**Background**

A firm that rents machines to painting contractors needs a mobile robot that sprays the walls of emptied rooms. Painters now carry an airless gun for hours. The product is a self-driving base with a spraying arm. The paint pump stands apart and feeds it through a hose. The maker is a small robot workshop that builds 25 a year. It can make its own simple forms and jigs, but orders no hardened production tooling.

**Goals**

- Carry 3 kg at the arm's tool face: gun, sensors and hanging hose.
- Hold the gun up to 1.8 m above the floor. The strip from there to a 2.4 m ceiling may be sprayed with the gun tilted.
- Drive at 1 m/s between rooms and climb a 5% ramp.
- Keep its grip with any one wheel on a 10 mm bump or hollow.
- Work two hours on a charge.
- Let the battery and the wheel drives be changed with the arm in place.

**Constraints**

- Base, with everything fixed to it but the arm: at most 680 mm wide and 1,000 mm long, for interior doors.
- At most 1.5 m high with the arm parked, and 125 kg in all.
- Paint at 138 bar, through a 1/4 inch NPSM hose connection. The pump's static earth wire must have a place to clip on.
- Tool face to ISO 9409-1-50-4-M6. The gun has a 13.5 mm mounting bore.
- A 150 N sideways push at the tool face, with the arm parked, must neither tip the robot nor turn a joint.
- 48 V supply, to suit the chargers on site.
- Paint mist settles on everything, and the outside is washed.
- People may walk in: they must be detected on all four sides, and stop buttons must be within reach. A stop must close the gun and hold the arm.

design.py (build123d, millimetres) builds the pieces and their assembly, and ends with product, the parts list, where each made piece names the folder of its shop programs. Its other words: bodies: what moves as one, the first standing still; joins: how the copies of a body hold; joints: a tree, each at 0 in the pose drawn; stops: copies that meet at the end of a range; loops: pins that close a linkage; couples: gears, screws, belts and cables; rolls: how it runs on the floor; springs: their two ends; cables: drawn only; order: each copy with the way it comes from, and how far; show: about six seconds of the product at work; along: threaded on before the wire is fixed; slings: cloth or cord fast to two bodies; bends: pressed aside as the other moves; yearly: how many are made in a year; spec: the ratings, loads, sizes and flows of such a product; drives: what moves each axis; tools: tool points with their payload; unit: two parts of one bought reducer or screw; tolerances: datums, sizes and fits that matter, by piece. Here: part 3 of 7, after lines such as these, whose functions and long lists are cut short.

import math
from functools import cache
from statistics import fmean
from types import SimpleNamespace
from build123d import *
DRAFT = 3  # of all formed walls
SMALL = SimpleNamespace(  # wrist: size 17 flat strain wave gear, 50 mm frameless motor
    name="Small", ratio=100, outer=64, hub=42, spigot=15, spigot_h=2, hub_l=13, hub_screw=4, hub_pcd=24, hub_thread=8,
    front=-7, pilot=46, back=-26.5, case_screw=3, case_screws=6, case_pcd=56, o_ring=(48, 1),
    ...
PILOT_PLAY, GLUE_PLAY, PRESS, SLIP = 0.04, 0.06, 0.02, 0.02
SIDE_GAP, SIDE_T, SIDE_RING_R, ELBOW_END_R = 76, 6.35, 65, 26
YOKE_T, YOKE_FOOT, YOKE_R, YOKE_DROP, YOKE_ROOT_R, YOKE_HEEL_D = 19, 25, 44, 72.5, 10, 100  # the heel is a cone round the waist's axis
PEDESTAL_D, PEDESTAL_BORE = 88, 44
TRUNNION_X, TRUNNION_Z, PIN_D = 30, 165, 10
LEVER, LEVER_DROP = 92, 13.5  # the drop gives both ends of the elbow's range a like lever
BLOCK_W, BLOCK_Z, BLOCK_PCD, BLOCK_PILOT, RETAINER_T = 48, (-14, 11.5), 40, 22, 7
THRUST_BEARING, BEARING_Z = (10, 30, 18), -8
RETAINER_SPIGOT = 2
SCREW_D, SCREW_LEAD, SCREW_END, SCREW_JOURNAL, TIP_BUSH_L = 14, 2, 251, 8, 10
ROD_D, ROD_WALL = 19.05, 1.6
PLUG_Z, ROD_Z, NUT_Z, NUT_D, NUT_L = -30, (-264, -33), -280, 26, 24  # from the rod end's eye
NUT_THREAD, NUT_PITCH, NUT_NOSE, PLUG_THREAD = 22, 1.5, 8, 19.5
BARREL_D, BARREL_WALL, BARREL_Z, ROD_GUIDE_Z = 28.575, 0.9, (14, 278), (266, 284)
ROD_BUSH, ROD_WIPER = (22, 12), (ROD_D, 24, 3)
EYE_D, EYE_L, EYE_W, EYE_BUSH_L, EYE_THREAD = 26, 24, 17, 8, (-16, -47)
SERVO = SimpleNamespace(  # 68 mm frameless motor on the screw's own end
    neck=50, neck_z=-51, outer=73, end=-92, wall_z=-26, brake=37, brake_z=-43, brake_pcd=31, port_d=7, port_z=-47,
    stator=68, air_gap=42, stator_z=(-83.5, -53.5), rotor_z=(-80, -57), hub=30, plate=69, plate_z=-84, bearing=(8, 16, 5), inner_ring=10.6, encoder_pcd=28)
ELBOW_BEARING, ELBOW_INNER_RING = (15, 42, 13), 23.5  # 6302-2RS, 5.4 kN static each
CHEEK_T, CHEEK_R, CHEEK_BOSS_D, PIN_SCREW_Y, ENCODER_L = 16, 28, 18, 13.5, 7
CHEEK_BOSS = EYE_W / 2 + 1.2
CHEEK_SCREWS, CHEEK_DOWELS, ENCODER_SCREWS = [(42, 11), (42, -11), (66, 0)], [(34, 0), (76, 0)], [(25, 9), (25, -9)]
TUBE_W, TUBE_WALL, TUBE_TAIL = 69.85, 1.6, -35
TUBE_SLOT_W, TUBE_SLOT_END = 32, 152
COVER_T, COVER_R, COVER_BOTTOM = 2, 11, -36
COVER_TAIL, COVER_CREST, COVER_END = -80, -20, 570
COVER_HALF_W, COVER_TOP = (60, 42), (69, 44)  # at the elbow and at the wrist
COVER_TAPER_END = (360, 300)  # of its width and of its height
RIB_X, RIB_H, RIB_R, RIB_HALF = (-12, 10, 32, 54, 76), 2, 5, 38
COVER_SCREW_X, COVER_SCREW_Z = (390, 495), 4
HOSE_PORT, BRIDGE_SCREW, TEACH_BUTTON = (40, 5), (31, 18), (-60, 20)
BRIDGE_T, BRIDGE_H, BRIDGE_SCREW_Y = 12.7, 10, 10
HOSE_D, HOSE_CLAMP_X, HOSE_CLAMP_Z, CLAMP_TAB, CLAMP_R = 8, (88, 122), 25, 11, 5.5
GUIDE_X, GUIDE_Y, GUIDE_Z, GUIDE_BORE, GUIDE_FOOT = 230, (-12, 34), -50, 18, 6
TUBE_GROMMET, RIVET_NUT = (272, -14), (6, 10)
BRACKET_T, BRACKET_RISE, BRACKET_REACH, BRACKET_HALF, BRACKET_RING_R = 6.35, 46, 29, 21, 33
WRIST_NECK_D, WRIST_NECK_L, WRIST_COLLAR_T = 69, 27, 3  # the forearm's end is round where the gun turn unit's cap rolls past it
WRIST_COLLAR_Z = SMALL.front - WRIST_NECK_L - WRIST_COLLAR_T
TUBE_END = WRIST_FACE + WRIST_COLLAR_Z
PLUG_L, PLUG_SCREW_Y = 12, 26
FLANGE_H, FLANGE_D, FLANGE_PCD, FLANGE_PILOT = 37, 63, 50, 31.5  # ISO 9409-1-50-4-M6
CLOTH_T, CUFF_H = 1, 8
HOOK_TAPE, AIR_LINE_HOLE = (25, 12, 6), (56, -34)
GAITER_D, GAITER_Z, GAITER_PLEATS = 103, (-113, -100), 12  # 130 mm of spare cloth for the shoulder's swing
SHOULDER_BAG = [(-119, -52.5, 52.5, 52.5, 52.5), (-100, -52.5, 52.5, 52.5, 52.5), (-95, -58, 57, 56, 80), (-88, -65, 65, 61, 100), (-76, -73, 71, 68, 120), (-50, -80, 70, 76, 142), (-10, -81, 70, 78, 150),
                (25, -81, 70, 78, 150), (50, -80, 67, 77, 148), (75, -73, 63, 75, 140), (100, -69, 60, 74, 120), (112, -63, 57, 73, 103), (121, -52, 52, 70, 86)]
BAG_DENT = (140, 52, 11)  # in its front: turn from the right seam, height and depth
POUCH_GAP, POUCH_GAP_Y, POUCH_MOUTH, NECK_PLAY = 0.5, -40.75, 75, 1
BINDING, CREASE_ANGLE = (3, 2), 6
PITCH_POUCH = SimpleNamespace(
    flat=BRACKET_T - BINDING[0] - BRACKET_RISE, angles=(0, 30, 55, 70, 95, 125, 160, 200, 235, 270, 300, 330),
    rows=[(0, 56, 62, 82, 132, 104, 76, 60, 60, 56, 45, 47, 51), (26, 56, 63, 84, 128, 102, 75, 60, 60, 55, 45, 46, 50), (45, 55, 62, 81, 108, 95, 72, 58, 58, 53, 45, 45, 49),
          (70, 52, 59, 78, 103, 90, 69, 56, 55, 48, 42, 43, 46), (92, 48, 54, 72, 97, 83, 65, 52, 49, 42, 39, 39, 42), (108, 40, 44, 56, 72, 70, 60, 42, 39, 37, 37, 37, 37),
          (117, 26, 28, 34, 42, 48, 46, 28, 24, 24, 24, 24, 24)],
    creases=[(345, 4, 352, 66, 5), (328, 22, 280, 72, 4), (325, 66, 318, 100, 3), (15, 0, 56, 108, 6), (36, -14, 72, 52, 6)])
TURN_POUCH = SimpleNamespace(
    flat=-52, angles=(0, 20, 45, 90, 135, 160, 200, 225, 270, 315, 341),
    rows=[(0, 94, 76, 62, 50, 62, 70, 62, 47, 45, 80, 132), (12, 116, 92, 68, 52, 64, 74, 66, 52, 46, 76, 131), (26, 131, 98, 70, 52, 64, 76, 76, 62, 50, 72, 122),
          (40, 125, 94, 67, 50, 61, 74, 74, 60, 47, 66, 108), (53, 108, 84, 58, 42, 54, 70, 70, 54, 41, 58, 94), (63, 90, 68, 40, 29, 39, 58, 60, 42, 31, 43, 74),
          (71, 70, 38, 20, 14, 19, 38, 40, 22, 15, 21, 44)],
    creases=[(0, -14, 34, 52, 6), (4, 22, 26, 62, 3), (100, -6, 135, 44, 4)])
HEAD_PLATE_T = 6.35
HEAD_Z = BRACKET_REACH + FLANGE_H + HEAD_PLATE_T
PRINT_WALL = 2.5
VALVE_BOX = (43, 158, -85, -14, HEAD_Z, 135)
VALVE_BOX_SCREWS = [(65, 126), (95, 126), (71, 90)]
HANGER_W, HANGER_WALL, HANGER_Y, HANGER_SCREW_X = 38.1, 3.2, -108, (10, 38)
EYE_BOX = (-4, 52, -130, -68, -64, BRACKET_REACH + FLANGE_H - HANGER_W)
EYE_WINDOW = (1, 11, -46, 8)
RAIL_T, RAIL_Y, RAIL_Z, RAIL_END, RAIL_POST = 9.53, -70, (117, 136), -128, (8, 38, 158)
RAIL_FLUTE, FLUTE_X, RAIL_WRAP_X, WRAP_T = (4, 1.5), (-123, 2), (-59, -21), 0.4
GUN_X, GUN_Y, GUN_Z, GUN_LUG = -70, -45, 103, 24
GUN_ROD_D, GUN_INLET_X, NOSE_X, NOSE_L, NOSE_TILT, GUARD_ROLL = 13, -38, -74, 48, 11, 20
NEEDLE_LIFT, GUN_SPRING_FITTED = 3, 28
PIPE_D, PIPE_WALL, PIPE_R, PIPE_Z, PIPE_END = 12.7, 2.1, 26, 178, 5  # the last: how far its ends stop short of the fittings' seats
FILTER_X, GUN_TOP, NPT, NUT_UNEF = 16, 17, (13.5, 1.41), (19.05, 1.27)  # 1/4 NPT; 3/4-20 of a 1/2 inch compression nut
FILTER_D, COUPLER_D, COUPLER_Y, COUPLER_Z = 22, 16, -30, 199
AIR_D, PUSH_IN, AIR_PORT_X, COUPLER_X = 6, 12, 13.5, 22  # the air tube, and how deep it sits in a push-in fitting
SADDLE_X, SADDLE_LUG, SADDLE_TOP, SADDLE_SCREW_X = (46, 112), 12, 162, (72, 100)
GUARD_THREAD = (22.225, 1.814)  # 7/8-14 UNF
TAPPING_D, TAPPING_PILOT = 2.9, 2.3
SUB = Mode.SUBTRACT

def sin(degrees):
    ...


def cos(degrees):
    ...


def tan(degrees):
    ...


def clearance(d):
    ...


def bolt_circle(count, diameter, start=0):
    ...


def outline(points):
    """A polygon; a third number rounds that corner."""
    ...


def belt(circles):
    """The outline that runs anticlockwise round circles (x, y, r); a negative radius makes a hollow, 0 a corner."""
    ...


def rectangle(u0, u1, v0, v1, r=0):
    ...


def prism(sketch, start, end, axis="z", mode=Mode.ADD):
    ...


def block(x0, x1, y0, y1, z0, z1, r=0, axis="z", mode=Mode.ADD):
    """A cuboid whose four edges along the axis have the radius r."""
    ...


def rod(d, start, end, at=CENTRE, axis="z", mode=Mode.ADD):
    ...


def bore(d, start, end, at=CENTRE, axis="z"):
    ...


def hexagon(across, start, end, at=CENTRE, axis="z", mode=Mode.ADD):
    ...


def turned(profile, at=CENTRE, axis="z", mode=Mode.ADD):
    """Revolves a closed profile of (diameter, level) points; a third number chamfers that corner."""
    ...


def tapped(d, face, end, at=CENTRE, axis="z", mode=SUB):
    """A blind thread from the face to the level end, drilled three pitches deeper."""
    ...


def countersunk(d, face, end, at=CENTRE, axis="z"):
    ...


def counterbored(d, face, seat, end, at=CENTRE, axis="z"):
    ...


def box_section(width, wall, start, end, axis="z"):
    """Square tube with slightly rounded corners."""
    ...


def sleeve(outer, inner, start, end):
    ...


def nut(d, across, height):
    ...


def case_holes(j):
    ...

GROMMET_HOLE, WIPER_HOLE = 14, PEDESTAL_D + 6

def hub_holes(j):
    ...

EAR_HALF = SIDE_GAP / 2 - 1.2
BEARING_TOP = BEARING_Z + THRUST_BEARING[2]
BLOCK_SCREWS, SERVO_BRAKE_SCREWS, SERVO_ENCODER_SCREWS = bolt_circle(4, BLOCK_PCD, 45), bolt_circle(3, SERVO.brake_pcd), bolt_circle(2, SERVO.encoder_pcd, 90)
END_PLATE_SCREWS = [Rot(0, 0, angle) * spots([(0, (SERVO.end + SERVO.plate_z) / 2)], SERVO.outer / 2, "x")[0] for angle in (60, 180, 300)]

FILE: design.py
SCREW_TAIL, SCREW_FLAT = SERVO.plate_z - SERVO.bearing[2], SCREW_JOURNAL / 2 - 0.5


def make_trunnion_block():
    half, (z0, z1), ear_hole = BLOCK_W / 2, BLOCK_Z, PIN_D + 2
    ear = [(half, -half, 5), (half, half, 5), (11, half, 7), (11, EAR_HALF, 1), (-11, EAR_HALF, 1), (-11, half, 7)]
    with BuildPart() as part:
        prism(outline(ear + [(-x, -y, r) for x, y, r in ear]), z0, z1)
        turned([(0, z0), (BLOCK_PILOT, z0), (BLOCK_PILOT, BEARING_Z), (THRUST_BEARING[1], BEARING_Z), (THRUST_BEARING[1], z1 - 0.5), (THRUST_BEARING[1] + 1, z1), (0, z1)], mode=SUB)
        bore(clearance(4), z0, z1, BLOCK_SCREWS)
        for way in (1, -1):
            turned([(0, way * EAR_HALF), (ear_hole, way * EAR_HALF), (ear_hole, way * (half - 1)), (0, way * (half - 1 - 0.3 * ear_hole))], axis="y", mode=SUB)
    return part.part


def make_bearing_retainer():
    inside, socket, floor, top = BARREL_D - 2 * BARREL_WALL, BARREL_D + 0.1, BARREL_Z[0] - BEARING_TOP, 20
    spigot, under, over = THRUST_BEARING[1] - PILOT_PLAY, RETAINER_SPIGOT, RETAINER_SPIGOT + RETAINER_T
    with BuildPart() as part:
        turned([(inside, 0), (spigot, 0, 0.3), (spigot, under), (BLOCK_W, under, 0.3), (BLOCK_W, over, 0.5), (32.4, over), (32.4, top, 0.8), (socket, top, 0.3), (socket, floor), (inside, floor)])
        bore(clearance(4), under, over, BLOCK_SCREWS)
    return part.part


def make_barrel():
    """Keeps the paint mist off the screw."""
    return sleeve(BARREL_D, BARREL_D - 2 * BARREL_WALL, *BARREL_Z)


WIPER_Z = ROD_GUIDE_Z[1] - ROD_WIPER[2]


def make_rod_guide():
    """Closes the barrel, with the push tube's bush and wiper."""
    (z0, z1), spigot, (bush, length) = ROD_GUIDE_Z, BARREL_D - 2 * BARREL_WALL - 0.1, ROD_BUSH
    with BuildPart() as part:
        turned([(ROD_D + 1, z0, 0.3), (spigot, z0, 0.5), (spigot, BARREL_Z[1]), (BARREL_D, BARREL_Z[1]), (BARREL_D, z1, 1), (ROD_WIPER[1], z1, 0.3), (ROD_WIPER[1], WIPER_Z),
                (bush, WIPER_Z, 0.3), (bush, WIPER_Z - length), (ROD_D + 1, WIPER_Z - length)])
    return part.part


def make_rod_bush():
    return sleeve(ROD_BUSH[0] + 2 * PRESS, ROD_D + 0.1, WIPER_Z - ROD_BUSH[1], WIPER_Z)


def make_servo_housing():
    """The brake sits in its neck. The port first lets a key reach the hub's set screw; the leads are then potted in it."""
    m, face, pilot, neck = SERVO, BLOCK_Z[0], BLOCK_PILOT - PILOT_PLAY, SERVO.brake + 1
    with BuildPart() as part:
        turned([(19, face + 2), (pilot, face + 2, 0.3), (pilot, face), (m.neck, face, 0.5), (m.neck, m.neck_z), (m.outer, m.neck_z, 1), (m.outer, m.end, 0.3), (m.plate, m.end, 0.3),
                (m.plate, m.plate_z), (m.stator, m.plate_z), (m.stator, m.stator_z[1]), (neck, m.stator_z[1], 0.5), (neck, m.wall_z), (19, m.wall_z)])
        tapped(4, face, face - 9, BLOCK_SCREWS)
        bore(2.5, m.wall_z, face, SERVO_BRAKE_SCREWS)
        bore(m.port_d, -m.neck / 2, 0, [(0, m.port_z)], "x")
        add([Solid.make_cylinder(clearance(3) / 2, 4, Plane(place).offset(-4)) for place in END_PLATE_SCREWS], mode=SUB)
    return part.part


def make_servo_end_plate():
    m, seat = SERVO, SERVO.bearing[1] - 0.012  # N7
    with BuildPart() as hole:
        tapped(3, 0, -10, mode=Mode.ADD)
    with BuildPart() as part:
        turned([(seat, m.plate_z, 0.3), (m.plate - PILOT_PLAY, m.plate_z, 0.2), (m.plate - PILOT_PLAY, m.end, 0.3), (13, m.end), (13, SCREW_TAIL), (seat, SCREW_TAIL)])
        bore(2.5, m.end, m.plate_z, SERVO_ENCODER_SCREWS)
        add([place * hole.part for place in END_PLATE_SCREWS], mode=SUB)
    return part.part


def make_servo_brake():
    m, gap = SERVO, SERVO.brake_pcd - 6
    with BuildPart() as part:
        turned([(15, m.wall_z), (m.brake, m.wall_z), (m.brake, m.brake_z, 0.5), (15, m.brake_z), (15, m.wall_z - 5.2), (gap, m.wall_z - 5.2), (gap, m.wall_z - 1.8), (15, m.wall_z - 1.8)])
        bore(clearance(2.5), m.brake_z, m.wall_z, SERVO_BRAKE_SCREWS)
    return part.part


def make_servo_brake_disc():
    """Its bore has the flat of the screw's end."""
    z = SERVO.wall_z
    with BuildPart() as part:
        turned([(SCREW_JOURNAL + SLIP, z), (14, z), (14, z - 2), (24, z - 2), (24, z - 5), (14, z - 5), (14, z - 14), (SCREW_JOURNAL + SLIP, z - 14)])
        block(-5, -SCREW_FLAT - SLIP, -3, 3, z - 14, z)
    return part.part


def make_rotor_hub():
    m, (z0, z1), inside = SERVO, SERVO.rotor_z, SCREW_JOURNAL
    with BuildPart() as part:
        turned([(inside, m.brake_z - 0.5), (17, m.brake_z - 0.5, 0.3), (17, z1 + 2), (m.hub + 3, z1 + 2, 0.3), (m.hub + 3, z1), (m.hub, z1), (m.hub, z0, 0.5), (inside, z0)])
        bore(4, -10, 0, [(0, m.port_z)], "x")
    return part.part


def make_servo_rotor():
    return sleeve(SERVO.air_gap - 1, SERVO.hub + GLUE_PLAY, *SERVO.rotor_z)


def make_magnet():
    with BuildPart() as part:
        rod(6, 0, SCREW_TAIL - SERVO.end)
    return part.part


def make_servo_encoder():
    """Reads the magnet on the screw's end, and closes the motor."""
    z = SERVO.end
    with BuildPart() as part:
        turned([(0, z - 1), (10, z - 1), (10, z), (36, z), (36, z - 2), (20, z - 2), (20, z - 6, 0.5), (0, z - 6)])
        bore(clearance(2.5), z - 2, z, SERVO_ENCODER_SCREWS)
    return part.part

def make_ball_screw():
    """It comes with its ends machined: the long one is the motor's shaft."""
    tail, tip, z0, z1 = SCREW_JOURNAL - 0.01, SCREW_JOURNAL + PRESS, BLOCK_Z[0], BEARING_TOP
    with BuildPart() as part:
        turned([(0, SCREW_TAIL), (tail, SCREW_TAIL, 0.4), (tail, SERVO.wall_z), (8.6, SERVO.wall_z), (8.6, z0), (10, z0), (10, z1), (16, z1), (16, z1 + 3), (SCREW_D, z1 + 3),
                (SCREW_D, SCREW_END - TIP_BUSH_L), (tip, SCREW_END - TIP_BUSH_L), (tip, SCREW_END, 0.5), (0, SCREW_END)])
        block(-5, -SCREW_FLAT, -4, 4, SCREW_TAIL, SERVO.wall_z, mode=SUB)
    return part.part


def make_tip_bush():
    """Steadies the screw's free end in the push tube."""
    d, z = ROD_D - 2 * ROD_WALL - 0.25, SCREW_END - TIP_BUSH_L
    with BuildPart() as part:
        turned([(SCREW_JOURNAL, z), (d, z, 0.5), (d, SCREW_END, 1), (SCREW_JOURNAL, SCREW_END)])
    return part.part


def make_ball_nut():
    with BuildPart() as part:
        turned([(SCREW_D + 0.1, NUT_Z - NUT_L), (NUT_D, NUT_Z - NUT_L, 0.5), (NUT_D, NUT_Z), (NUT_THREAD, NUT_Z), (NUT_THREAD, NUT_Z + NUT_NOSE, 0.5), (SCREW_D + 0.1, NUT_Z + NUT_NOSE)])
    return part.part


def make_nut_sleeve():
    top, socket, neck, core = ROD_Z[0] + 16, ROD_D + 0.1, SCREW_D + 2, NUT_THREAD - NUT_PITCH
    thread_end, floor = NUT_Z + NUT_NOSE + 2 * NUT_PITCH, NUT_Z + NUT_NOSE + 4 * NUT_PITCH
    with BuildPart() as part:
        turned([(NUT_THREAD, NUT_Z), (NUT_D, NUT_Z, 0.3), (NUT_D, top, 2), (socket, top, 0.3), (socket, ROD_Z[0]), (neck, ROD_Z[0]), (neck, floor), (core, floor), (core, thread_end), (NUT_THREAD, thread_end)])
    return part.part


def make_push_tube():
    return sleeve(ROD_D, ROD_D - 2 * ROD_WALL, *ROD_Z)


def make_rod_plug():
    spigot = ROD_D - 2 * ROD_WALL - 0.1
    with BuildPart() as part:
        turned([(0, PLUG_Z), (ROD_D, PLUG_Z, 1), (ROD_D, ROD_Z[1]), (spigot, ROD_Z[1]), (spigot, PLUG_Z - 30, 0.5), (0, PLUG_Z - 30)])
        tapped(10, PLUG_Z, PLUG_Z - PLUG_THREAD)
    return part.part


def make_rod_end():
    """A plain eye on two flanged bushes: it can't roll on its pin, and so keeps the ball nut from turning."""
    half = EYE_L / 2
    with BuildPart() as part:
        turned([(0, half), (EYE_D, half, 3), (EYE_D, -half, 3), (10, -half), (10, EYE_THREAD[1], 1), (0, EYE_THREAD[1])])
        for way in (1, -1):
            prism(rectangle(-EYE_D, EYE_D, -half, half), way * EYE_W / 2, way * EYE_D, "y", SUB)
        bore(PIN_D + 2, -EYE_D, EYE_D, axis="y")
    return part.part


# ======== Forearm: x runs along it, from the elbow

TUBE_INSIDE = TUBE_W / 2 - TUBE_WALL
CHEEK_FACE = TUBE_INSIDE - 0.05
ROD_PIN = (LEVER * cos(LEVER_DROP), -LEVER * sin(LEVER_DROP))
CHEEK_SCREW_SPOTS, CHEEK_DOWEL_SPOTS = ([(u * cos(LEVER_DROP) + v * sin(LEVER_DROP), v * cos(LEVER_DROP) - u * sin(LEVER_DROP)) for u, v in holes] for holes in (CHEEK_SCREWS, CHEEK_DOWELS))
BRIDGE_SPOTS, CLAMP_SPOTS = [(BRIDGE_SCREW[0], way * BRIDGE_SCREW_Y) for way in (1, -1)], [(x, HOSE_CLAMP_Z) for x in HOSE_CLAMP_X]
GUIDE_SPOTS = [(GUIDE_X + way * 20, GUIDE_Y[0] + 12) for way in (1, -1)]
PLUG_SCREW_SPOTS = [(TUBE_END - PLUG_L / 2, way * PLUG_SCREW_Y) for way in (1, -1)]


def make_forearm_tube():
    half = TUBE_W / 2
    with BuildPart() as part:
        box_section(TUBE_W, TUBE_WALL, TUBE_TAIL, TUBE_END, "x")
        block(TUBE_TAIL - 20, TUBE_SLOT_END, -TUBE_SLOT_W / 2, TUBE_SLOT_W / 2, -half, -TUBE_INSIDE, 10, mode=SUB)
        bore(ELBOW_BEARING[1] + 1, -half, half, axis="y")
        bore(PIN_D + 0.2, -half, half, [ROD_PIN], "y")
        bore(clearance(3), -half, half, CHEEK_SCREW_SPOTS, "y")
        bore(clearance(3), -half, half, PLUG_SCREW_SPOTS)
        bore(4, -half, half, CHEEK_DOWEL_SPOTS, "y")
        bore(TAPPING_PILOT, -half, half, [(x, COVER_SCREW_Z) for x in COVER_SCREW_X], "y")
        bore(RIVET_NUT[0], 0, half, CLAMP_SPOTS, "y")
        bore(RIVET_NUT[0], 0, half, BRIDGE_SPOTS)
        bore(RIVET_NUT[0], -half, 0, GUIDE_SPOTS)
        bore(GROMMET_HOLE, -half, 0, [TUBE_GROMMET])
    return part.part


@cache
def make_cheek():
    """Dowelled, bonded and screwed inside the tube's wall; z = 0 is that wall, and x runs from the elbow to the push rod's pin."""
    seat, width = ELBOW_BEARING[1] - PRESS, ELBOW_BEARING[2]  # N7
    with BuildPart() as part:
        prism(belt([(0, 0, CHEEK_R), (LEVER, 0, 11)]), -CHEEK_T, 0)
        rod(CHEEK_BOSS_D, CHEEK_BOSS - CHEEK_FACE, 0, [(LEVER, 0)])
        turned([(0, 0), (seat + 1, 0), (seat, -0.5), (seat, -width), (seat - 4, -width), (seat - 4, -CHEEK_T), (0, -CHEEK_T)], mode=SUB)
        bore(PIN_D, -CHEEK_FACE, 0, [(LEVER, 0)])
        bore(3, -CHEEK_T, 0, CHEEK_SCREWS + ENCODER_SCREWS)
        bore(4, -CHEEK_T, 0, CHEEK_DOWELS)
        bore(4, -CHEEK_BOSS_D, CHEEK_BOSS_D, [(LEVER, PIN_SCREW_Y - CHEEK_FACE)], "y")
    return part.part


SHAFT_HEAD = SIDE_GAP / 2 + SIDE_T


def make_elbow_shaft():
    d, shoulder = ELBOW_BEARING[0] - 0.01, 3 - SHAFT_HEAD
    with BuildPart() as part:
        turned([(0, SHAFT_HEAD + 4), (22, SHAFT_HEAD + 4, 0.5), (22, SHAFT_HEAD), (d, SHAFT_HEAD), (d, shoulder, 0.5), (12.5, shoulder), (12.5, shoulder - 2), (14, shoulder - 2),
                (14, -SHAFT_HEAD - 8, 0.8), (0, -SHAFT_HEAD - 8)])
        for x in (9, -13):
            block(x, x + 4, -12, 12, SHAFT_HEAD, SHAFT_HEAD + 4, mode=SUB)
    return part.part


@cache
def make_elbow_shim():
    """Keeps a bearing's inner ring off the arm's side."""
    with BuildPart() as part:
        turned([(ELBOW_BEARING[0] + 0.1, CHEEK_FACE), (ELBOW_INNER_RING - 0.3, CHEEK_FACE), (ELBOW_INNER_RING - 0.3, SIDE_GAP / 2), (ELBOW_BEARING[0] + 0.1, SIDE_GAP / 2)])
    return part.part


def make_elbow_encoder():
    with BuildPart() as part:
        rod(36, -ENCODER_L, 0)
        prism(belt([(0, 0, 17), *[(x, y, 4) for x, y in ENCODER_SCREWS[::-1]]]), -2, 0)
        bore(19.1, -ENCODER_L, 0)
        bore(28.2, -5.1, -1.9)
        bore(clearance(3), -2, 0, ENCODER_SCREWS)
    return part.part


def make_encoder_hub():
    with BuildPart() as part:
        rod(19, -ENCODER_L, CHEEK_T - ELBOW_BEARING[2])
        rod(28, -5, -2)
        bore(ELBOW_BEARING[0] + 0.02, -ENCODER_L, CHEEK_T)
    return part.part


def make_elbow_spacer():
    """With the encoder's hub it keeps the two inner rings apart, so that the locknut clamps the whole stack. It is faced to the distance between the bonded cheeks' shoulders, and goes in through a seat."""
    inside, outside, start, end = ELBOW_BEARING[0] + 0.1, ELBOW_INNER_RING - 0.3, CHEEK_T + ENCODER_L - CHEEK_FACE, CHEEK_FACE - ELBOW_BEARING[2]
    with BuildPart() as part:
        turned([(inside, start, 0.3), (outside, start), (outside, end), (inside, end, 0.3)])
    return part.part


def make_wrist_plate():
    """Plugs the tube's end, from which it draws out with the roll unit that it carries; z is that unit's axis."""
    half, plug, face = TUBE_W / 2, TUBE_INSIDE - 0.05, SMALL.front + BRACKET_T
    with BuildPart() as part:
        rod(WRIST_NECK_D, WRIST_COLLAR_Z, face)
        block(-half, half, -half, half, WRIST_COLLAR_Z, WRIST_COLLAR_Z + WRIST_COLLAR_T, 3)
        block(-plug, plug, -plug, plug, WRIST_COLLAR_Z - PLUG_L, WRIST_COLLAR_Z, 2)
        bore(SMALL.outer + 0.4, WRIST_COLLAR_Z - PLUG_L, SMALL.front)
        bore(SMALL.pilot, SMALL.front, face)
        counterbored(3, face, face - 3.2, SMALL.front, bolt_circle(6, SMALL.case_pcd, 75))
        for way in (1, -1):
            tapped(3, way * plug, way * (plug - 7.5), [(y, WRIST_COLLAR_Z - PLUG_L / 2) for y in (PLUG_SCREW_Y, -PLUG_SCREW_Y)], "x")
    return part.part


def eased(pair, x, end):
    """From the value at the elbow to that at the wrist, along half a cosine."""
    return pair[1] + (pair[0] - pair[1]) * (1 + cos(180 * min(max((x - COVER_CREST) / (end - COVER_CREST), 0), 1))) / 2


def tail(x):
    return (max(COVER_CREST - x, 0) / (COVER_CREST - COVER_TAIL)) ** 2


def cover_half_w(x, z=COVER_BOTTOM):
    return eased(COVER_HALF_W, x, COVER_TAPER_END[0]) - 3 * tail(x) - (z - COVER_BOTTOM) * tan(DRAFT)


def cover_top(x):
    return eased(COVER_TOP, x, COVER_TAPER_END[1]) - 28 * tail(x)


def cover_body(wall, past=0):
    """The forearm cover as a solid, less a wall; it runs on past its rim and both ends."""
    sections, count = [], 27
    for k in range(count):
        x = COVER_TAIL - 10 + k * (COVER_END - COVER_TAIL + 20) / (count - 1)
        top, bottom = cover_top(x) - wall * math.hypot(1, cover_top(x + 0.5) - cover_top(x - 0.5)), COVER_BOTTOM - past
        low, high, r = cover_half_w(x, bottom) - wall, cover_half_w(x, top) - wall, COVER_R - wall
        sections.append(Plane.YZ.offset(x) * outline([(low, bottom), (high, top, r), (-high, top, r), (-low, bottom)]))
    with BuildPart() as part:
        loft(sections)
        for x in RIB_X:
            r, z = RIB_R - wall + COVER_T, cover_top(x) + RIB_H - RIB_R - COVER_T
            half = [(2 * r, RIB_HALF - 6), (2 * (r - RIB_H - 1), RIB_HALF + 6), (0, RIB_HALF + 6)]
            turned([(d, -y) for d, y in half[::-1]] + half, [(x, z)], "y")
    return part.part


def on_cover(x, z, way=1):
    """A place on the outside of the cover's wall, with z pointing out of it."""
    slope = cover_half_w(x + 0.5) - cover_half_w(x - 0.5)
    normal = Vector(-slope, way, tan(DRAFT))
    return Plane((x, way * cover_half_w(x, z), z), x_dir=(1, way * slope, 0), z_dir=normal).location


COVER_SCREW_PLACES = [on_cover(x, COVER_SCREW_Z + (COVER_HALF_W[1] - TUBE_W / 2) * tan(DRAFT), way) for way in (1, -1) for x in COVER_SCREW_X]
BRIDGE_SCREW_PLACES = [on_cover(*BRIDGE_SCREW, way) for way in (1, -1)]
COVER_HOLES = [(on_cover(*HOSE_PORT), 18), (on_cover(*TEACH_BUTTON), 12.3)] + [(place, 4) for place in COVER_SCREW_PLACES + BRIDGE_SCREW_PLACES]


def make_forearm_cover():
    with BuildPart() as part:
        add(cover_body(0, 2))
        add(cover_body(COVER_T, 6), mode=SUB)
        block(COVER_TAIL, COVER_END, -80, 80, COVER_BOTTOM, 100, mode=Mode.INTERSECT)
        add([Solid.make_cylinder(d / 2, 8, Plane(place).offset(-5)) for place, d in COVER_HOLES], mode=SUB)
    return part.part


def make_cover_bridge():
    """Stands across the tube, clear of the upper arm's sides, and carries the cover's rear end."""
    (x, z), floor = BRIDGE_SCREW, TUBE_W / 2
    wall = [(cover_half_w(x + BRIDGE_T / 2, level) - COVER_T - 0.05, level) for level in (z - 6, floor + BRIDGE_H)]
    side = [(SHAFT_HEAD + 1.5, floor, 2), (SHAFT_HEAD + 1.5, z - 6, 1), (*wall[0], 1), (*wall[1], 5)]
    with BuildPart() as part:
        prism(outline(side + [(-y, level, r) for y, level, r in side[::-1]]), x - BRIDGE_T / 2, x + BRIDGE_T / 2, "x")
        bore(clearance(4), floor, floor + BRIDGE_H, BRIDGE_SPOTS)
        add([Solid.make_cylinder(1.5, 12, Plane(place).offset(-12)) for place in BRIDGE_SCREW_PLACES], mode=SUB)
    return part.part


@cache
def make_hose_clamp():
    """Cushioned P-clip; its screw stands on the origin, and the hose runs along x."""
    with BuildPart() as part:
        block(-6, 6, -5, CLAMP_TAB, 0, 1.6, 2)
        rod(2 * CLAMP_R, -6, 6, [(CLAMP_TAB, CLAMP_R)], "x")
        bore(HOSE_D, -6, 6, [(CLAMP_TAB, CLAMP_R)], "x")
        bore(clearance(4), 0, 2)
    return part.part


def make_hose_guide():
    """The lines to the head slide through it as their loop under the forearm pays out."""
    (y0, y1), d, top = GUIDE_Y, GUIDE_BORE, -TUBE_W / 2
    with BuildPart() as part:
        block(GUIDE_X - 27, GUIDE_X + 27, y0, y0 + 23, top - GUIDE_FOOT, top, 2, "y")
        turned([(0, y0), (d + 7, y0), (d + 7, y1 - 7), (d + 12, y1 - 2), (d + 12, y1), (0, y1)], [(GUIDE_X, GUIDE_Z)], "y")
        turned([(0, y0), (d + 3, y0), (d, y0 + 4), (d, y1 - 14), (d + 2, y1 - 6), (d + 7, y1), (0, y1)], [(GUIDE_X, GUIDE_Z)], "y", SUB)
        bore(clearance(4), top - GUIDE_FOOT, top, GUIDE_SPOTS)
    return part.part


def make_air_union():
    with BuildPart() as part:
        block(-8, 8, -8, 8, -3, 0, 1)
        turned([(4, -18), (11, -18, 1), (11, 18, 1), (4, 18)], [(0, -7)], "y")
    return part.part


def make_cable_clip():
    with BuildPart() as part:
        block(-7, 7, -7, 7, -3, 0, 1)
        turned([(4.2, -5), (9, -5), (9, 5), (4.2, 5)], [(0, -7)], "x")
    return part.part


def make_teach_button():
    with BuildPart() as part:
        turned([(0, -9), (12, -9), (12, -COVER_T - 2), (13, -COVER_T - 0.2), (12, -COVER_T - 0.2), (12, 0.1), (17, 0.1), (17, 8, 2), (7, 8), (6, 14), (0, 14)])
    return part.part


# ======== Wrist

@cache
def make_wrist_bracket():
    """Cut from angle: its foot sits on one unit's output, and its ring carries the next unit."""
    inner = BRACKET_REACH + SMALL.front
    outer, half = inner + BRACKET_T, BRACKET_HALF
    with BuildPart() as part:
        prism(belt([(inner, half, 0), (0, 0, half), (inner, -half, 0)]), 0, BRACKET_T)
        prism(belt([(half, 0, 0), (half, BRACKET_T, 0), (0, BRACKET_RISE, BRACKET_RING_R), (-half, BRACKET_T, 0), (-half, 0, 0)]), inner, outer, "x")
        bore(SMALL.spigot, 0, BRACKET_T)
        bore(clearance(4), 0, BRACKET_T, hub_holes(SMALL))
        bore(SMALL.pilot, inner, outer, [(0, BRACKET_RISE)], "x")
        counterbored(3, outer, outer - 3.2, inner, [(y, BRACKET_RISE - x) for x, y in case_holes(SMALL)], "x")
    return part.part


FLANGE_SCREWS, FLANGE_DOWEL = bolt_circle(4, FLANGE_PCD, 45), [(0, FLANGE_PCD / 2)]


def make_tool_flange():
    neck = FLANGE_H - 10
    with BuildPart() as part:
        turned([(SMALL.spigot, 0, 0.3), (SMALL.hub, 0, 0.5), (SMALL.hub, neck), (FLANGE_D, neck, 0.5), (FLANGE_D, FLANGE_H, 0.5), (FLANGE_PILOT, FLANGE_H, 0.5),
                (FLANGE_PILOT, BRACKET_T), (SMALL.spigot, BRACKET_T)])
        bore(clearance(4), 0, BRACKET_T, hub_holes(SMALL))
        bore(6, neck, FLANGE_H, FLANGE_SCREWS + FLANGE_DOWEL)
    return part.part


# ======== Fabric covers. The shoulder's has two shaped halves, sewn together at the sides; each of the wrist's has one, and two flat panels.

def bag_row(rows, z):
    """The row at a height, between the given ones or a little past them."""
    a, b = next(((a, b) for a, b in zip(rows, rows[1:]) if z <= b[0]), rows[-2:])
    return [u + (v - u) * (z - a[0]) / (b[0] - a[0]) for u, v in zip(a[1:], b[1:])]


def bag_point(way, turn, z):
    """On the outside of the front (way 1) or rear half, from one seam (turn 0) to the other (turn 180); the cloth hangs in slanting folds."""
    left, right, *depths = [fmean(values) for values in zip(*(bag_row(SHOULDER_BAG, z + step) for step in range(-5, 6)))]
    depth, half, neck, top = depths[way < 0], (right - left) / 2, SHOULDER_BAG[1][0], SHOULDER_BAG[-1][0]
    height, round_neck = (min(max((z - neck) / span, 0), 1) for span in (top - neck, 30))
    drawn_in = 1.6 * min(max((top - z) / 60, 0), 1) * (way < 0 and turn < 90)  # behind the yoke
    fullness = 2 + (2.4 - drawn_in) * round_neck
    reach = (abs(sin(turn)) ** fullness + abs(cos(turn)) ** fullness) ** (-1 / fullness)
    fold = sin(turn) ** 2 * sin(180 * height) * (2.5 + 2.5 * sin(5 * turn + 3.2 * z) + 1.5 * sin(3 * turn - 5 * z))
    fold -= (way > 0) * BAG_DENT[2] * math.exp(-(math.dist((turn, z), BAG_DENT[:2]) / 18) ** 2)
    out = depth * reach * sin(turn)
    narrow = 1 - (max(out - YOKE_R, 0) / 180) ** 2 * round_neck * (way < 0) * min(max((top - z) / 40, 0), 1)  # round the cables' loop
    return Vector(way * (out + fold), left + half * (1 + reach * cos(turn)) * narrow, z)


def bag_curve(way, z, wall):
    points, turns = [], range(0, 181, 10)
    for turn in turns:
        p = bag_point(way, turn, z)
        around = bag_point(way, turn + 1, z) - bag_point(way, turn - 1, z)
        outward = Vector(-around.Y, around.X, 0).normalized() * way if turn % 180 else Vector(0, cos(turn), 0)
        slope = (bag_point(way, turn, z + 0.5) - bag_point(way, turn, z - 0.5)).dot(outward)
        points.append(p - outward * wall * math.hypot(1, slope))
    tangents = [Vector((points[k + 1] - points[k]).X / turns.step, 0, 0) for k in (0, -2)]
    return Edge.make_spline(points, tangents, parameters=list(turns), scale=False)


def bag_levels():
    start, end, count = SHOULDER_BAG[0][0], SHOULDER_BAG[-1][0], 60
    return [start + (end - start) * k / count for k in range(count + 1)]


def bag_half(way):
    sections = []
    for z in bag_levels():
        outer, inner = bag_curve(way, z, 0), bag_curve(way, z, CLOTH_T)
        sections.append(Face(Wire([outer, Edge.make_line(outer @ 1, inner @ 1), inner, Edge.make_line(inner @ 0, outer @ 0)])))
    with BuildPart() as part:
        loft(sections)
    return part.part


def make_shoulder_cover_front():
    return bag_half(1)


def make_shoulder_cover_rear():
    return bag_half(-1)


def make_shoulder_cover_top():
    z = SHOULDER_BAG[-1][0]
    with BuildPart() as part:
        extrude(Face(Wire([bag_curve(way, z, 0) for way in (1, -1)])), CLOTH_T, dir=(0, 0, 1))
        for y in (SIDE_GAP / 2, -SHAFT_HEAD):
            block(-37.5, 46.5, y, y + SIDE_T, z, z + CLOTH_T, 1, mode=SUB)
        prism(belt([(TRUNNION_X + x, 0, SERVO.neck / 2 + 3) for x in (-7, 1)]), z, z + CLOTH_T, mode=SUB)
        block(-27, 0, -5, 5, z, z + CLOTH_T, mode=SUB)
        for d, spot in ((22, (-27, 0)), (8, AIR_LINE_HOLE)):
            bore(d, z, z + CLOTH_T, [spot])
    return part.part


def make_hook_tape():
    """Its hook half is stuck to the arm, and its loop half is sewn to the cloth."""
    length, width, thickness = HOOK_TAPE
    with BuildPart() as part:
        block(-length / 2, length / 2, -width / 2, width / 2, 0, thickness)
    return part.part


def make_gaiter():
    """Pleated inside the shoulder cover's neck; it draws out on the side that the arm leans away from."""
    (z0, z1), count, crease = GAITER_Z, 2 * GAITER_PLEATS - 1, 3
    folds = [(GAITER_D - crease if k % 2 else PEDESTAL_D + 2, z0 + (z1 - z0) * k / count) for k in range(count + 1)]
    with BuildPart() as part:
        turned(folds + [(d + crease, z) for d, z in folds[::-1]])
    return part.part


def make_shoulder_cuff():
    return sleeve(PEDESTAL_D + 4, PEDESTAL_D, 0, CUFF_H)


def pouch_reach(pouch, turn, z):
    """From the pitch axis to the outside of the cloth: facets between the rows' corners, blended, less the creases."""
    facets = []
    for level in (z - 2, z, z + 2):
        marks = list(zip(pouch.angles, bag_row(pouch.rows, level)))
        for angle in ((turn + step) % 360 for step in range(-6, 7, 2)):
            (a, p), (b, q) = next(pair for pair in zip(marks, [*marks[1:], (360, marks[0][1])]) if angle <= pair[1][0])
            facets.append(p * q * sin(b - a) / (p * sin(angle - a) + q * sin(b - angle)))
    reach = fmean(facets)
    for a0, z0, a1, z1, depth in pouch.creases:
        along = min(max((z - z0) / (z1 - z0), 0), 1)
        off = (turn - a0 - (a1 - a0) * along + 180) % 360 - 180
        reach -= depth * sin(180 * along) ** 2 * math.exp(-(off / CREASE_ANGLE) ** 2)
    return reach


def pouch_section(pouch, z, wall):
    points, turns = [], range(180, 541, 4)
    for turn in turns[:-1]:
        r = pouch_reach(pouch, turn, z)
        if wall:
            around = math.degrees(pouch_reach(pouch, turn + 1, z) - pouch_reach(pouch, turn - 1, z)) / 2 / r
            r -= wall * math.hypot(1, around, (pouch_reach(pouch, turn, z + 1) - pouch_reach(pouch, turn, z - 1)) / 2)
        points.append(Vector(r * cos(turn), r * sin(turn), z))
    return Face(Wire([Edge.make_spline(points, periodic=True, parameters=list(turns))]))


def pouch_body(pouch, wall=0):
    """The room inside a wall of that thickness, not yet cut off at the flat panel. The sections lie closer toward the round end."""
    end = pouch.rows[-1][0] - wall
    with BuildPart() as part:
        loft([pouch_section(pouch, z, wall) for z in (end * sin(2 * k) / sin(72) for k in range(37))])
    return part.part


def pouch_shell(pouch, walls):
    """The first of the walls gives the outside, and a second the inside."""
    with BuildPart() as part:
        for wall in walls:
            add(pouch_body(pouch, wall), mode=SUB if wall else Mode.ADD)
        split(bisect_by=Plane.YZ.offset(pouch.flat))
    return part.part


def pouch_panel(pouch):
    extrude(pouch_shell(pouch, [0]).faces().filter_by(Plane.YZ)[0], CLOTH_T, dir=(-1, 0, 0))


def pouch_side(pouch):
    """It faces the other pouch's side; the second bracket passes through both."""
    with BuildPart() as part:
        extrude(pouch_section(pouch, 0, 0), CLOTH_T, dir=(0, 0, -1))
        split(bisect_by=Plane.YZ.offset(pouch.flat))
        bore(POUCH_MOUTH, -CLOTH_T, 0)
    return part.part


def round_the_foot(margin):
    """The outline of the first bracket's foot, across the roll axis of the pitch unit's pouch."""
    half, heel = BRACKET_HALF + margin, POUCH_AXIS - BRACKET_REACH - SMALL.front - BRACKET_T - margin
    return belt([(0, POUCH_AXIS, half), (-half, heel, 0), (half, heel, 0)])


POUCH_AXIS = -POUCH_GAP_Y - POUCH_GAP / 2 - CLOTH_T  # the roll axis' level in the pitch unit's pouch
TURN_AXIS = BRACKET_REACH + BRACKET_RISE + POUCH_GAP_Y - POUCH_GAP / 2 - CLOTH_T  # the tool flange's level in the other


def make_wrist_cover_front():
    return pouch_shell(PITCH_POUCH, [0, CLOTH_T])


def make_wrist_cover_rear():
    """Bound round the first bracket's foot, so that it turns with it, clear of the forearm's end."""
    with BuildPart() as part:
        pouch_panel(PITCH_POUCH)
        prism(round_the_foot(0), PITCH_POUCH.flat - CLOTH_T, PITCH_POUCH.flat, "x", SUB)
    return part.part


def make_wrist_cover_right_side():
    return pouch_side(PITCH_POUCH)


def make_wrist_binding():
    with BuildPart() as part:
        for margin, mode in ((BINDING[1], Mode.ADD), (0, SUB)):
            prism(round_the_foot(margin), PITCH_POUCH.flat, PITCH_POUCH.flat + BINDING[0], "x", mode)
    return part.part


def make_wrist_cover_bottom():
    return pouch_shell(TURN_POUCH, [0, CLOTH_T])


def make_wrist_cover_top():
    """The tool flange's neck turns freely in its hole."""
    with BuildPart() as part:
        pouch_panel(TURN_POUCH)
        bore(SMALL.hub + 2 * NECK_PLAY, TURN_POUCH.flat - CLOTH_T, TURN_POUCH.flat, [(0, TURN_AXIS)], "x")
    return part.part


def make_wrist_cover_left_side():
    return pouch_side(TURN_POUCH)


def make_wrist_cuff():
    """A strap round the cap of the unit that turns the gun, sewn to the inside of that pouch's side."""
    start = -SMALL.cap_z - BRACKET_REACH - CUFF_H - 1
    with BuildPart() as part:
        prism(belt([(0, TURN_AXIS, TURN_AXIS), (-15, 0, 0), (15, 0, 0)]), start, start + CUFF_H, "x")
        bore(SMALL.plate, start, start + CUFF_H, [(0, TURN_AXIS)], "x")
    return part.part


# ======== Head

def box_bosses(u0, u1, v0, v1):
    return [(u, v) for u in (u0 + 5, u1 - 5) for v in (v0 + 5, v1 - 5)]


VALVE_BOSSES, EYE_BOSSES = box_bosses(*VALVE_BOX[:4]), box_bosses(*EYE_BOX[:2], *EYE_BOX[4:])
RAIL_SCREWS = [(x, RAIL_Y - RAIL_T / 2) for x in (RAIL_POST[0] + 7, RAIL_POST[1] - 7)]
HANGER_SCREWS = [(x, HANGER_Y) for x in HANGER_SCREW_X]
SADDLE_SCREWS = [(x, GUN_Y - 14) for x in SADDLE_SCREW_X]
HEAD_GROMMET = (104, -66)
CAMERA_SCREWS = [(-114, -40), (-114, 0)]
EYE_LEAD, WRIST_LEAD, CAMERA_LEAD = (31, 8), (-36, 92), (120, 116)


def make_head_plate():
    z0, (_, right, front, rear, *_) = HEAD_Z - HEAD_PLATE_T, VALVE_BOX
    nose = HANGER_Y - HANGER_W / 2
    with BuildPart() as part:
        prism(belt([(0, 0, FLANGE_D / 2 + 3), (-16, -62, -12), (1, nose + 4, 4), (47, nose + 4, 4), (59, front - 8, -8), (right - 4, front + 4, 4), (right - 4, rear - 4, 4), (48, rear + 10, -10)]), z0, HEAD_Z)
        bore(24, z0, HEAD_Z)
        countersunk(6, HEAD_Z, z0, FLANGE_SCREWS)
        bore(6.1, z0, HEAD_Z, FLANGE_DOWEL)
        bore(clearance(5), z0, HEAD_Z, RAIL_SCREWS)
        bore(clearance(4), z0, HEAD_Z, HANGER_SCREWS)
        bore(clearance(3), z0, HEAD_Z, VALVE_BOSSES)
        bore(GROMMET_HOLE, z0, HEAD_Z, [HEAD_GROMMET])
    return part.part


def make_valve_housing():
    x0, x1, y0, y1, z0, z1 = VALVE_BOX
    wall = PRINT_WALL
    with BuildPart() as part:
        block(*VALVE_BOX, 3)
        chamfer(part.edges().group_by(Axis.Z)[-1], 1)
        block(x0 + wall, x1 - wall, y0 + wall, y1 - wall, z0, z1 - wall, 1, mode=SUB)
        rod(8, z0, z1 - wall, VALVE_BOSSES)
        rod(8, z1 - 12, z1 - wall, SADDLE_SCREWS)
        bore(TAPPING_PILOT, z0, z0 + 12, VALVE_BOSSES)
        bore(TAPPING_PILOT, z1 - 12, z1, SADDLE_SCREWS)
        bore(clearance(3), y0, y0 + wall, VALVE_BOX_SCREWS, "y")
        bore(7, x0, x0 + wall, [(-45, 124)], "x")
        bore(GROMMET_HOLE, x0, x0 + wall, [WRIST_LEAD], "x")
        bore(GROMMET_HOLE, y1 - wall, y1, [CAMERA_LEAD], "y")
    return part.part


def make_head_module():
    y = VALVE_BOX[2] + PRINT_WALL
    with BuildPart() as part:
        block(57, 102, y, y + 16, 82, 131, 2, "y")
        bore(3, y, y + 6, VALVE_BOX_SCREWS, "y")
    return part.part


def make_hanger():
    with BuildPart() as part:
        box_section(HANGER_W, HANGER_WALL, EYE_BOX[0] + 2, EYE_BOX[1] - 2, "x")
        bore(clearance(4), -HANGER_W, HANGER_W, [(x, 0) for x in HANGER_SCREW_X])
    return part.part


def make_camera_housing():
    x0, x1, y0, y1, z0, z1 = EYE_BOX
    wall, (u0, u1, v0, v1) = PRINT_WALL, EYE_WINDOW
    with BuildPart() as part:
        block(*EYE_BOX, 2, "y")
        block(x0 + wall, x1 - wall, y0 + wall, y1, z0 + wall, z1 - 9, 1, "y", SUB)
        rod(8, y0 + wall, y1, EYE_BOSSES, "y")
        bore(TAPPING_PILOT, y1 - 11, y1, EYE_BOSSES, "y")
        block(u0, u1, y0, y0 + wall, v0, v1, 1, "y", SUB)
        bore(GROMMET_HOLE, y0, y0 + wall, [EYE_LEAD], "y")
        bore(5, z1 - 9, z1, HANGER_SCREWS)
        bore(clearance(3), x0, x0 + wall, CAMERA_SCREWS, "x")
    return part.part


def make_camera_lid():
    x0, x1, _, y1, z0, z1 = EYE_BOX
    with BuildPart() as part:
        block(x0, x1, y1, y1 + 2, z0, z1, 2, "y")
        bore(clearance(3), y1, y1 + 2, EYE_BOSSES, "y")
    return part.part


def make_camera_window():
    u0, u1, v0, v1 = EYE_WINDOW
    y = EYE_BOX[2] + PRINT_WALL
    with BuildPart() as part:
        block(u0 - 2, u1 + 4, y, y + 1.5, v0 - 4, v1 + 4, 1, "y")
    return part.part


def make_head_camera():
    x, y = EYE_BOX[0] + PRINT_WALL, EYE_BOX[2] + PRINT_WALL + 2.5
    with BuildPart() as part:
        block(x, x + 20, y + 1, y + 23, -52, 14, 2, "x")
        rod(8, y, y + 1, [(x + 7.5, z) for z in (-38, -19, 0)], "y")
        bore(3, x, x + 5, CAMERA_SCREWS, "x")
    return part.part


GUN_ROD = [(GUN_X, GUN_Z + GUN_LUG)]

def make_gun_rail():
    (x0, x1, top), (z0, z1) = RAIL_POST, RAIL_Z
    with BuildPart() as part:
        prism(outline([(x0, HEAD_Z), (x1, HEAD_Z), (x1, top, 8), (x0, top, 8), (x0, z1, 6), (RAIL_END, z1, 2), (RAIL_END, z0, 2), (x0, z0, 6)]), RAIL_Y - RAIL_T, RAIL_Y, "y")
        prism(belt([(x, fmean(RAIL_Z), RAIL_FLUTE[0] / 2) for x in FLUTE_X]), RAIL_Y - RAIL_T, RAIL_Y - RAIL_T + RAIL_FLUTE[1], "y", SUB)
        bore(clearance(6), RAIL_Y - RAIL_T, RAIL_Y, GUN_ROD, "y")
        tapped(5, HEAD_Z, HEAD_Z + 12, RAIL_SCREWS)
        tapped(5, z1, z1 - 10, [(RAIL_END + 10, RAIL_Y - RAIL_T / 2)])
    return part.part


def make_rail_wrap():
    """Masking tape, which keeps the paint off the rail where the gun is handled."""
    with BuildPart() as part:
        for margin, mode in ((WRAP_T, Mode.ADD), (0, SUB)):
            block(*RAIL_WRAP_X, RAIL_Y - RAIL_T - margin, RAIL_Y + margin, RAIL_Z[0] - margin, RAIL_Z[1] + margin, margin, "x", mode)
    return part.part


GUN_HALF = 12


def make_gun_rod():
    """The 13 mm rod that the gun's 13.5 mm mounting bore takes."""
    shoulder = GUN_Y - RAIL_Y - GUN_HALF
    with BuildPart() as part:
        turned([(0, 0), (17, 0, 0.3), (17, shoulder, 0.3), (GUN_ROD_D, shoulder), (GUN_ROD_D, shoulder + 2 * GUN_HALF + 2, 1), (0, shoulder + 2 * GUN_HALF + 2)])
        tapped(6, 0, 12)
    return part.part


def make_gun_head():
    """The fluid end; x runs backward along the needle, from the mounting bore."""
    with BuildPart() as part:
        block(-62, -14, -14, 14, -15, GUN_TOP, 4, "x")
        turned([(0, NOSE_X), (22, NOSE_X), (28, -62), (0, -62)], axis="x")
        for x in (-56, -30):
            hexagon(9, -16, -14, [(x, 0)], "y")
        bore(8, -68, -24, axis="x")
        bore(3.05, -24, -14, axis="x")
        turned([(0, NOSE_X), (2, NOSE_X), (2, -69), (4, -68), (0, -68)], axis="x", mode=SUB)
        bore(6, 0, GUN_TOP, [(GUN_INLET_X, 0)])
        bore(NPT[0], GUN_TOP - 11, GUN_TOP, [(GUN_INLET_X, 0)])
    return part.part


def make_gun_nose():
    """Angled extension with the guard's thread; z is the way the paint goes."""
    with BuildPart() as part:
        turned([(0, -4), (20, -4), (20, 30), (23, 30), (23, 34), (GUARD_THREAD[0], 34), (GUARD_THREAD[0], NOSE_L, 1), (0, NOSE_L)])
        bore(3, -4, NOSE_L)
        add(Rot(0, NOSE_TILT, 0) * Solid.make_box(40, 40, 20, Plane((-20, -20, -20))), mode=SUB)
    return part.part


VALVE_SCREWS = [(-9, 7), (19, -7)]
LUG_TOP = GUN_LUG + 12
AIR_INLET = (AIR_PORT_X + 5, 20, LUG_TOP + 14)


def make_gun_body():
    with BuildPart() as part:
        block(-14, 24, -GUN_HALF, GUN_HALF, -15, LUG_TOP, 2)
        turned([(0, -4), (26, -4), (48, 10), (48, 46), (0, 46)], axis="x")
        bore(40, 12, 46, axis="x")
        bore(3.05, -14, 12, axis="x")
        bore(13.5, -GUN_HALF - 5, GUN_HALF + 5, [(0, GUN_LUG)], "y")
        bore(5, GUN_LUG, LUG_TOP)
        bore(3, LUG_TOP - 6, LUG_TOP, VALVE_SCREWS)
        bore(2.5, 0, LUG_TOP, [(AIR_PORT_X, 0)])
    return part.part


PISTON_X = (15, 23)


def make_gun_cap():
    stop, floor = PISTON_X[1] + NEEDLE_LIFT, PISTON_X[1] + GUN_SPRING_FITTED
    with BuildPart() as part:
        turned([(0, floor), (16, floor), (16, stop), (22, stop), (22, 40), (40, 40), (40, 46), (50, 46), (50, 56, 2), (26, 62), (16, 62), (16, 72, 1), (0, 72)], axis="x")
        bore(2, 40, 62, [(0, 14)], "x")
    return part.part


def make_gun_needle():
    x0, x1 = PISTON_X
    with BuildPart() as part:
        turned([(0, -69.2), (1.6, -69.2), (3, -68.5), (3, x0), (39.9, x0), (39.9, x0 + 2.6), (36.6, x0 + 2.6), (36.6, x1 - 2.6), (39.9, x1 - 2.6), (39.9, x1), (0, x1)], axis="x")
    return part.part


def make_guard_nut():
    with BuildPart() as part:
        hexagon(28, NOSE_L - 13, NOSE_L + 3)
        turned([(0, NOSE_L - 13), (27, NOSE_L - 13), (31, NOSE_L - 9), (31, NOSE_L + 3), (0, NOSE_L + 3)], mode=Mode.INTERSECT)
        bore(GUARD_THREAD[0], NOSE_L - 13, NOSE_L)
        bore(18, NOSE_L, NOSE_L + 3)
    return part.part


TIP_Z = NOSE_L + 11


def make_tip_guard():
    with BuildPart() as part:
        turned([(0, NOSE_L), (18, NOSE_L), (18, NOSE_L + 3), (26, NOSE_L + 3), (22, TIP_Z + 7), (0, TIP_Z + 7)])
        for turn in (0, 180):
            wing = Rot(0, 0, turn) * Pos(4, 0, TIP_Z + 2) * Rot(0, -45, 0)
            extrude(wing * Pos(0, 0, -2.5) * belt([(4, 0, 9), (34, 0, 14)]), 5, dir=Plane(wing).z_dir)
            extrude(wing * Pos(0, 0, -3) * belt([(20, 0, 4), (34, 0, 8)]), 6, dir=Plane(wing).z_dir, mode=SUB)
        bore(3, NOSE_L, TIP_Z)
        turned([(0, TIP_Z), (4, TIP_Z), (10, TIP_Z + 8), (0, TIP_Z + 8)], mode=SUB)
        bore(9, -20, 20, [(0, TIP_Z - 2)], "x")
    return part.part


def make_spray_tip():
    """Reversible carbide tip with its turning handle."""
    z = TIP_Z - 2
    with BuildPart() as part:
        rod(9, -11, 26, [(0, z)], "x")
        prism(outline([(24, z - 4), (38, z - 5, 4), (54, z + 7, 1.5), (36, z + 7, 6), (24, z + 4)]), -3, 3, "y")
        bore(2, z - 5, z + 3)
        bore(0.5, z + 3, z + 5)
    return part.part


def make_air_valve():
    """With a push-in elbow in its inlet. Its poppet is left out"""
    x, y, z = AIR_INLET
    with BuildPart() as part:
        block(-13, 58, -11, 11, LUG_TOP, LUG_TOP + 28, 2)
        for groove in (26, 33, 40, 47):
            block(groove, groove + 2, -11, -10, LUG_TOP, LUG_TOP + 28, mode=SUB)
        counterbored(3, LUG_TOP + 28, LUG_TOP + 25, LUG_TOP, VALVE_SCREWS)
        rod(10, 11, y, [(AIR_PORT_X, z)], "y")
        rod(12, AIR_PORT_X - 7, x + PUSH_IN, [(y, z)], "x")
        bore(AIR_D + 0.05, x, x + PUSH_IN, [(y, z)], "x")
        bore(4, AIR_PORT_X - 3, x, [(y, z)], "x")
        bore(3, -3, y, [(AIR_PORT_X, z)], "y")
        bore(2.5, LUG_TOP, z, [(AIR_PORT_X, 0)])
    return part.part


PIPE_RISE = PIPE_Z - GUN_Z - GUN_TOP - PIPE_END - PIPE_R
PIPE_RUN = FILTER_X - PIPE_END - GUN_X - GUN_INLET_X - PIPE_R


def make_paint_pipe():
    with BuildPart() as part:
        with BuildLine(Plane.XZ) as path:
            FilletPolyline((0, 0), (0, PIPE_RISE + PIPE_R), (PIPE_R + PIPE_RUN, PIPE_RISE + PIPE_R), radius=PIPE_R)
        with BuildSketch():
            Circle(PIPE_D / 2)
            Circle(PIPE_D / 2 - PIPE_WALL, mode=SUB)
        sweep(path=path.line)
    return part.part


@cache
def make_pipe_fitting():
    """Male connector for 1/2 inch tube; its hexagon stands on z = 0."""
    with BuildPart() as part:
        turned([(0, -9), (NPT[0], -9, 0.8), (NPT[0], 0), (NUT_UNEF[0], 0), (NUT_UNEF[0], 17, 0.6), (0, 17)])
        hexagon(20.6, 0, 6)
        turned([(0, -9), (7, -9), (7, PIPE_END), (PIPE_D + 0.1, PIPE_END), (PIPE_D + 0.1, 14), (15, 17), (0, 17)], mode=SUB)
    return part.part


@cache
def make_ferrule():
    with BuildPart() as part:
        turned([(PIPE_D, 14), (PIPE_D + 0.1, 14), (15, 17), (16.5, 19), (16.5, 23), (PIPE_D, 23)])
    return part.part


@cache
def make_pipe_nut():
    with BuildPart() as part:
        add(Pos(0, 0, 9) * nut(PIPE_D + 0.2, 22, 17.5))
        turned([(0, 9), (NUT_UNEF[0], 9), (NUT_UNEF[0], 19.5), (17, 19.5), (17, 23), (0, 23)], mode=SUB)
    return part.part


def make_paint_filter():
    with BuildPart() as part:
        turned([(0, FILTER_X), (FILTER_D, FILTER_X, 1), (FILTER_D, 86, 1), (14, 86), (14, 120, 1), (0, 120)], axis="x")
        hexagon(19, 90, 104, axis="x")
        bore(5, FILTER_X, 120, axis="x")
        bore(15, FILTER_X + 14, 80, axis="x")
        bore(NPT[0], FILTER_X, FILTER_X + 11, axis="x")
    return part.part


def make_air_coupler():
    with BuildPart() as part:
        turned([(0, COUPLER_X), (10, COUPLER_X), (10, 32), (COUPLER_D, 32, 1), (COUPLER_D, 72), (0, 72)], axis="x")
        hexagon(13, 24, 31, axis="x")
        bore(4, COUPLER_X, 72, axis="x")
        bore(AIR_D + 0.05, COUPLER_X, COUPLER_X + PUSH_IN, axis="x")
    return part.part


def make_coupler_sleeve():
    with BuildPart() as part:
        turned([(4, 72), (21, 72, 2), (22, 100), (12, 128), (4, 128)], axis="x")
    return part.part


SADDLE_BORES = [(GUN_Y, PIPE_Z, FILTER_D), (COUPLER_Y, COUPLER_Z, COUPLER_D)]
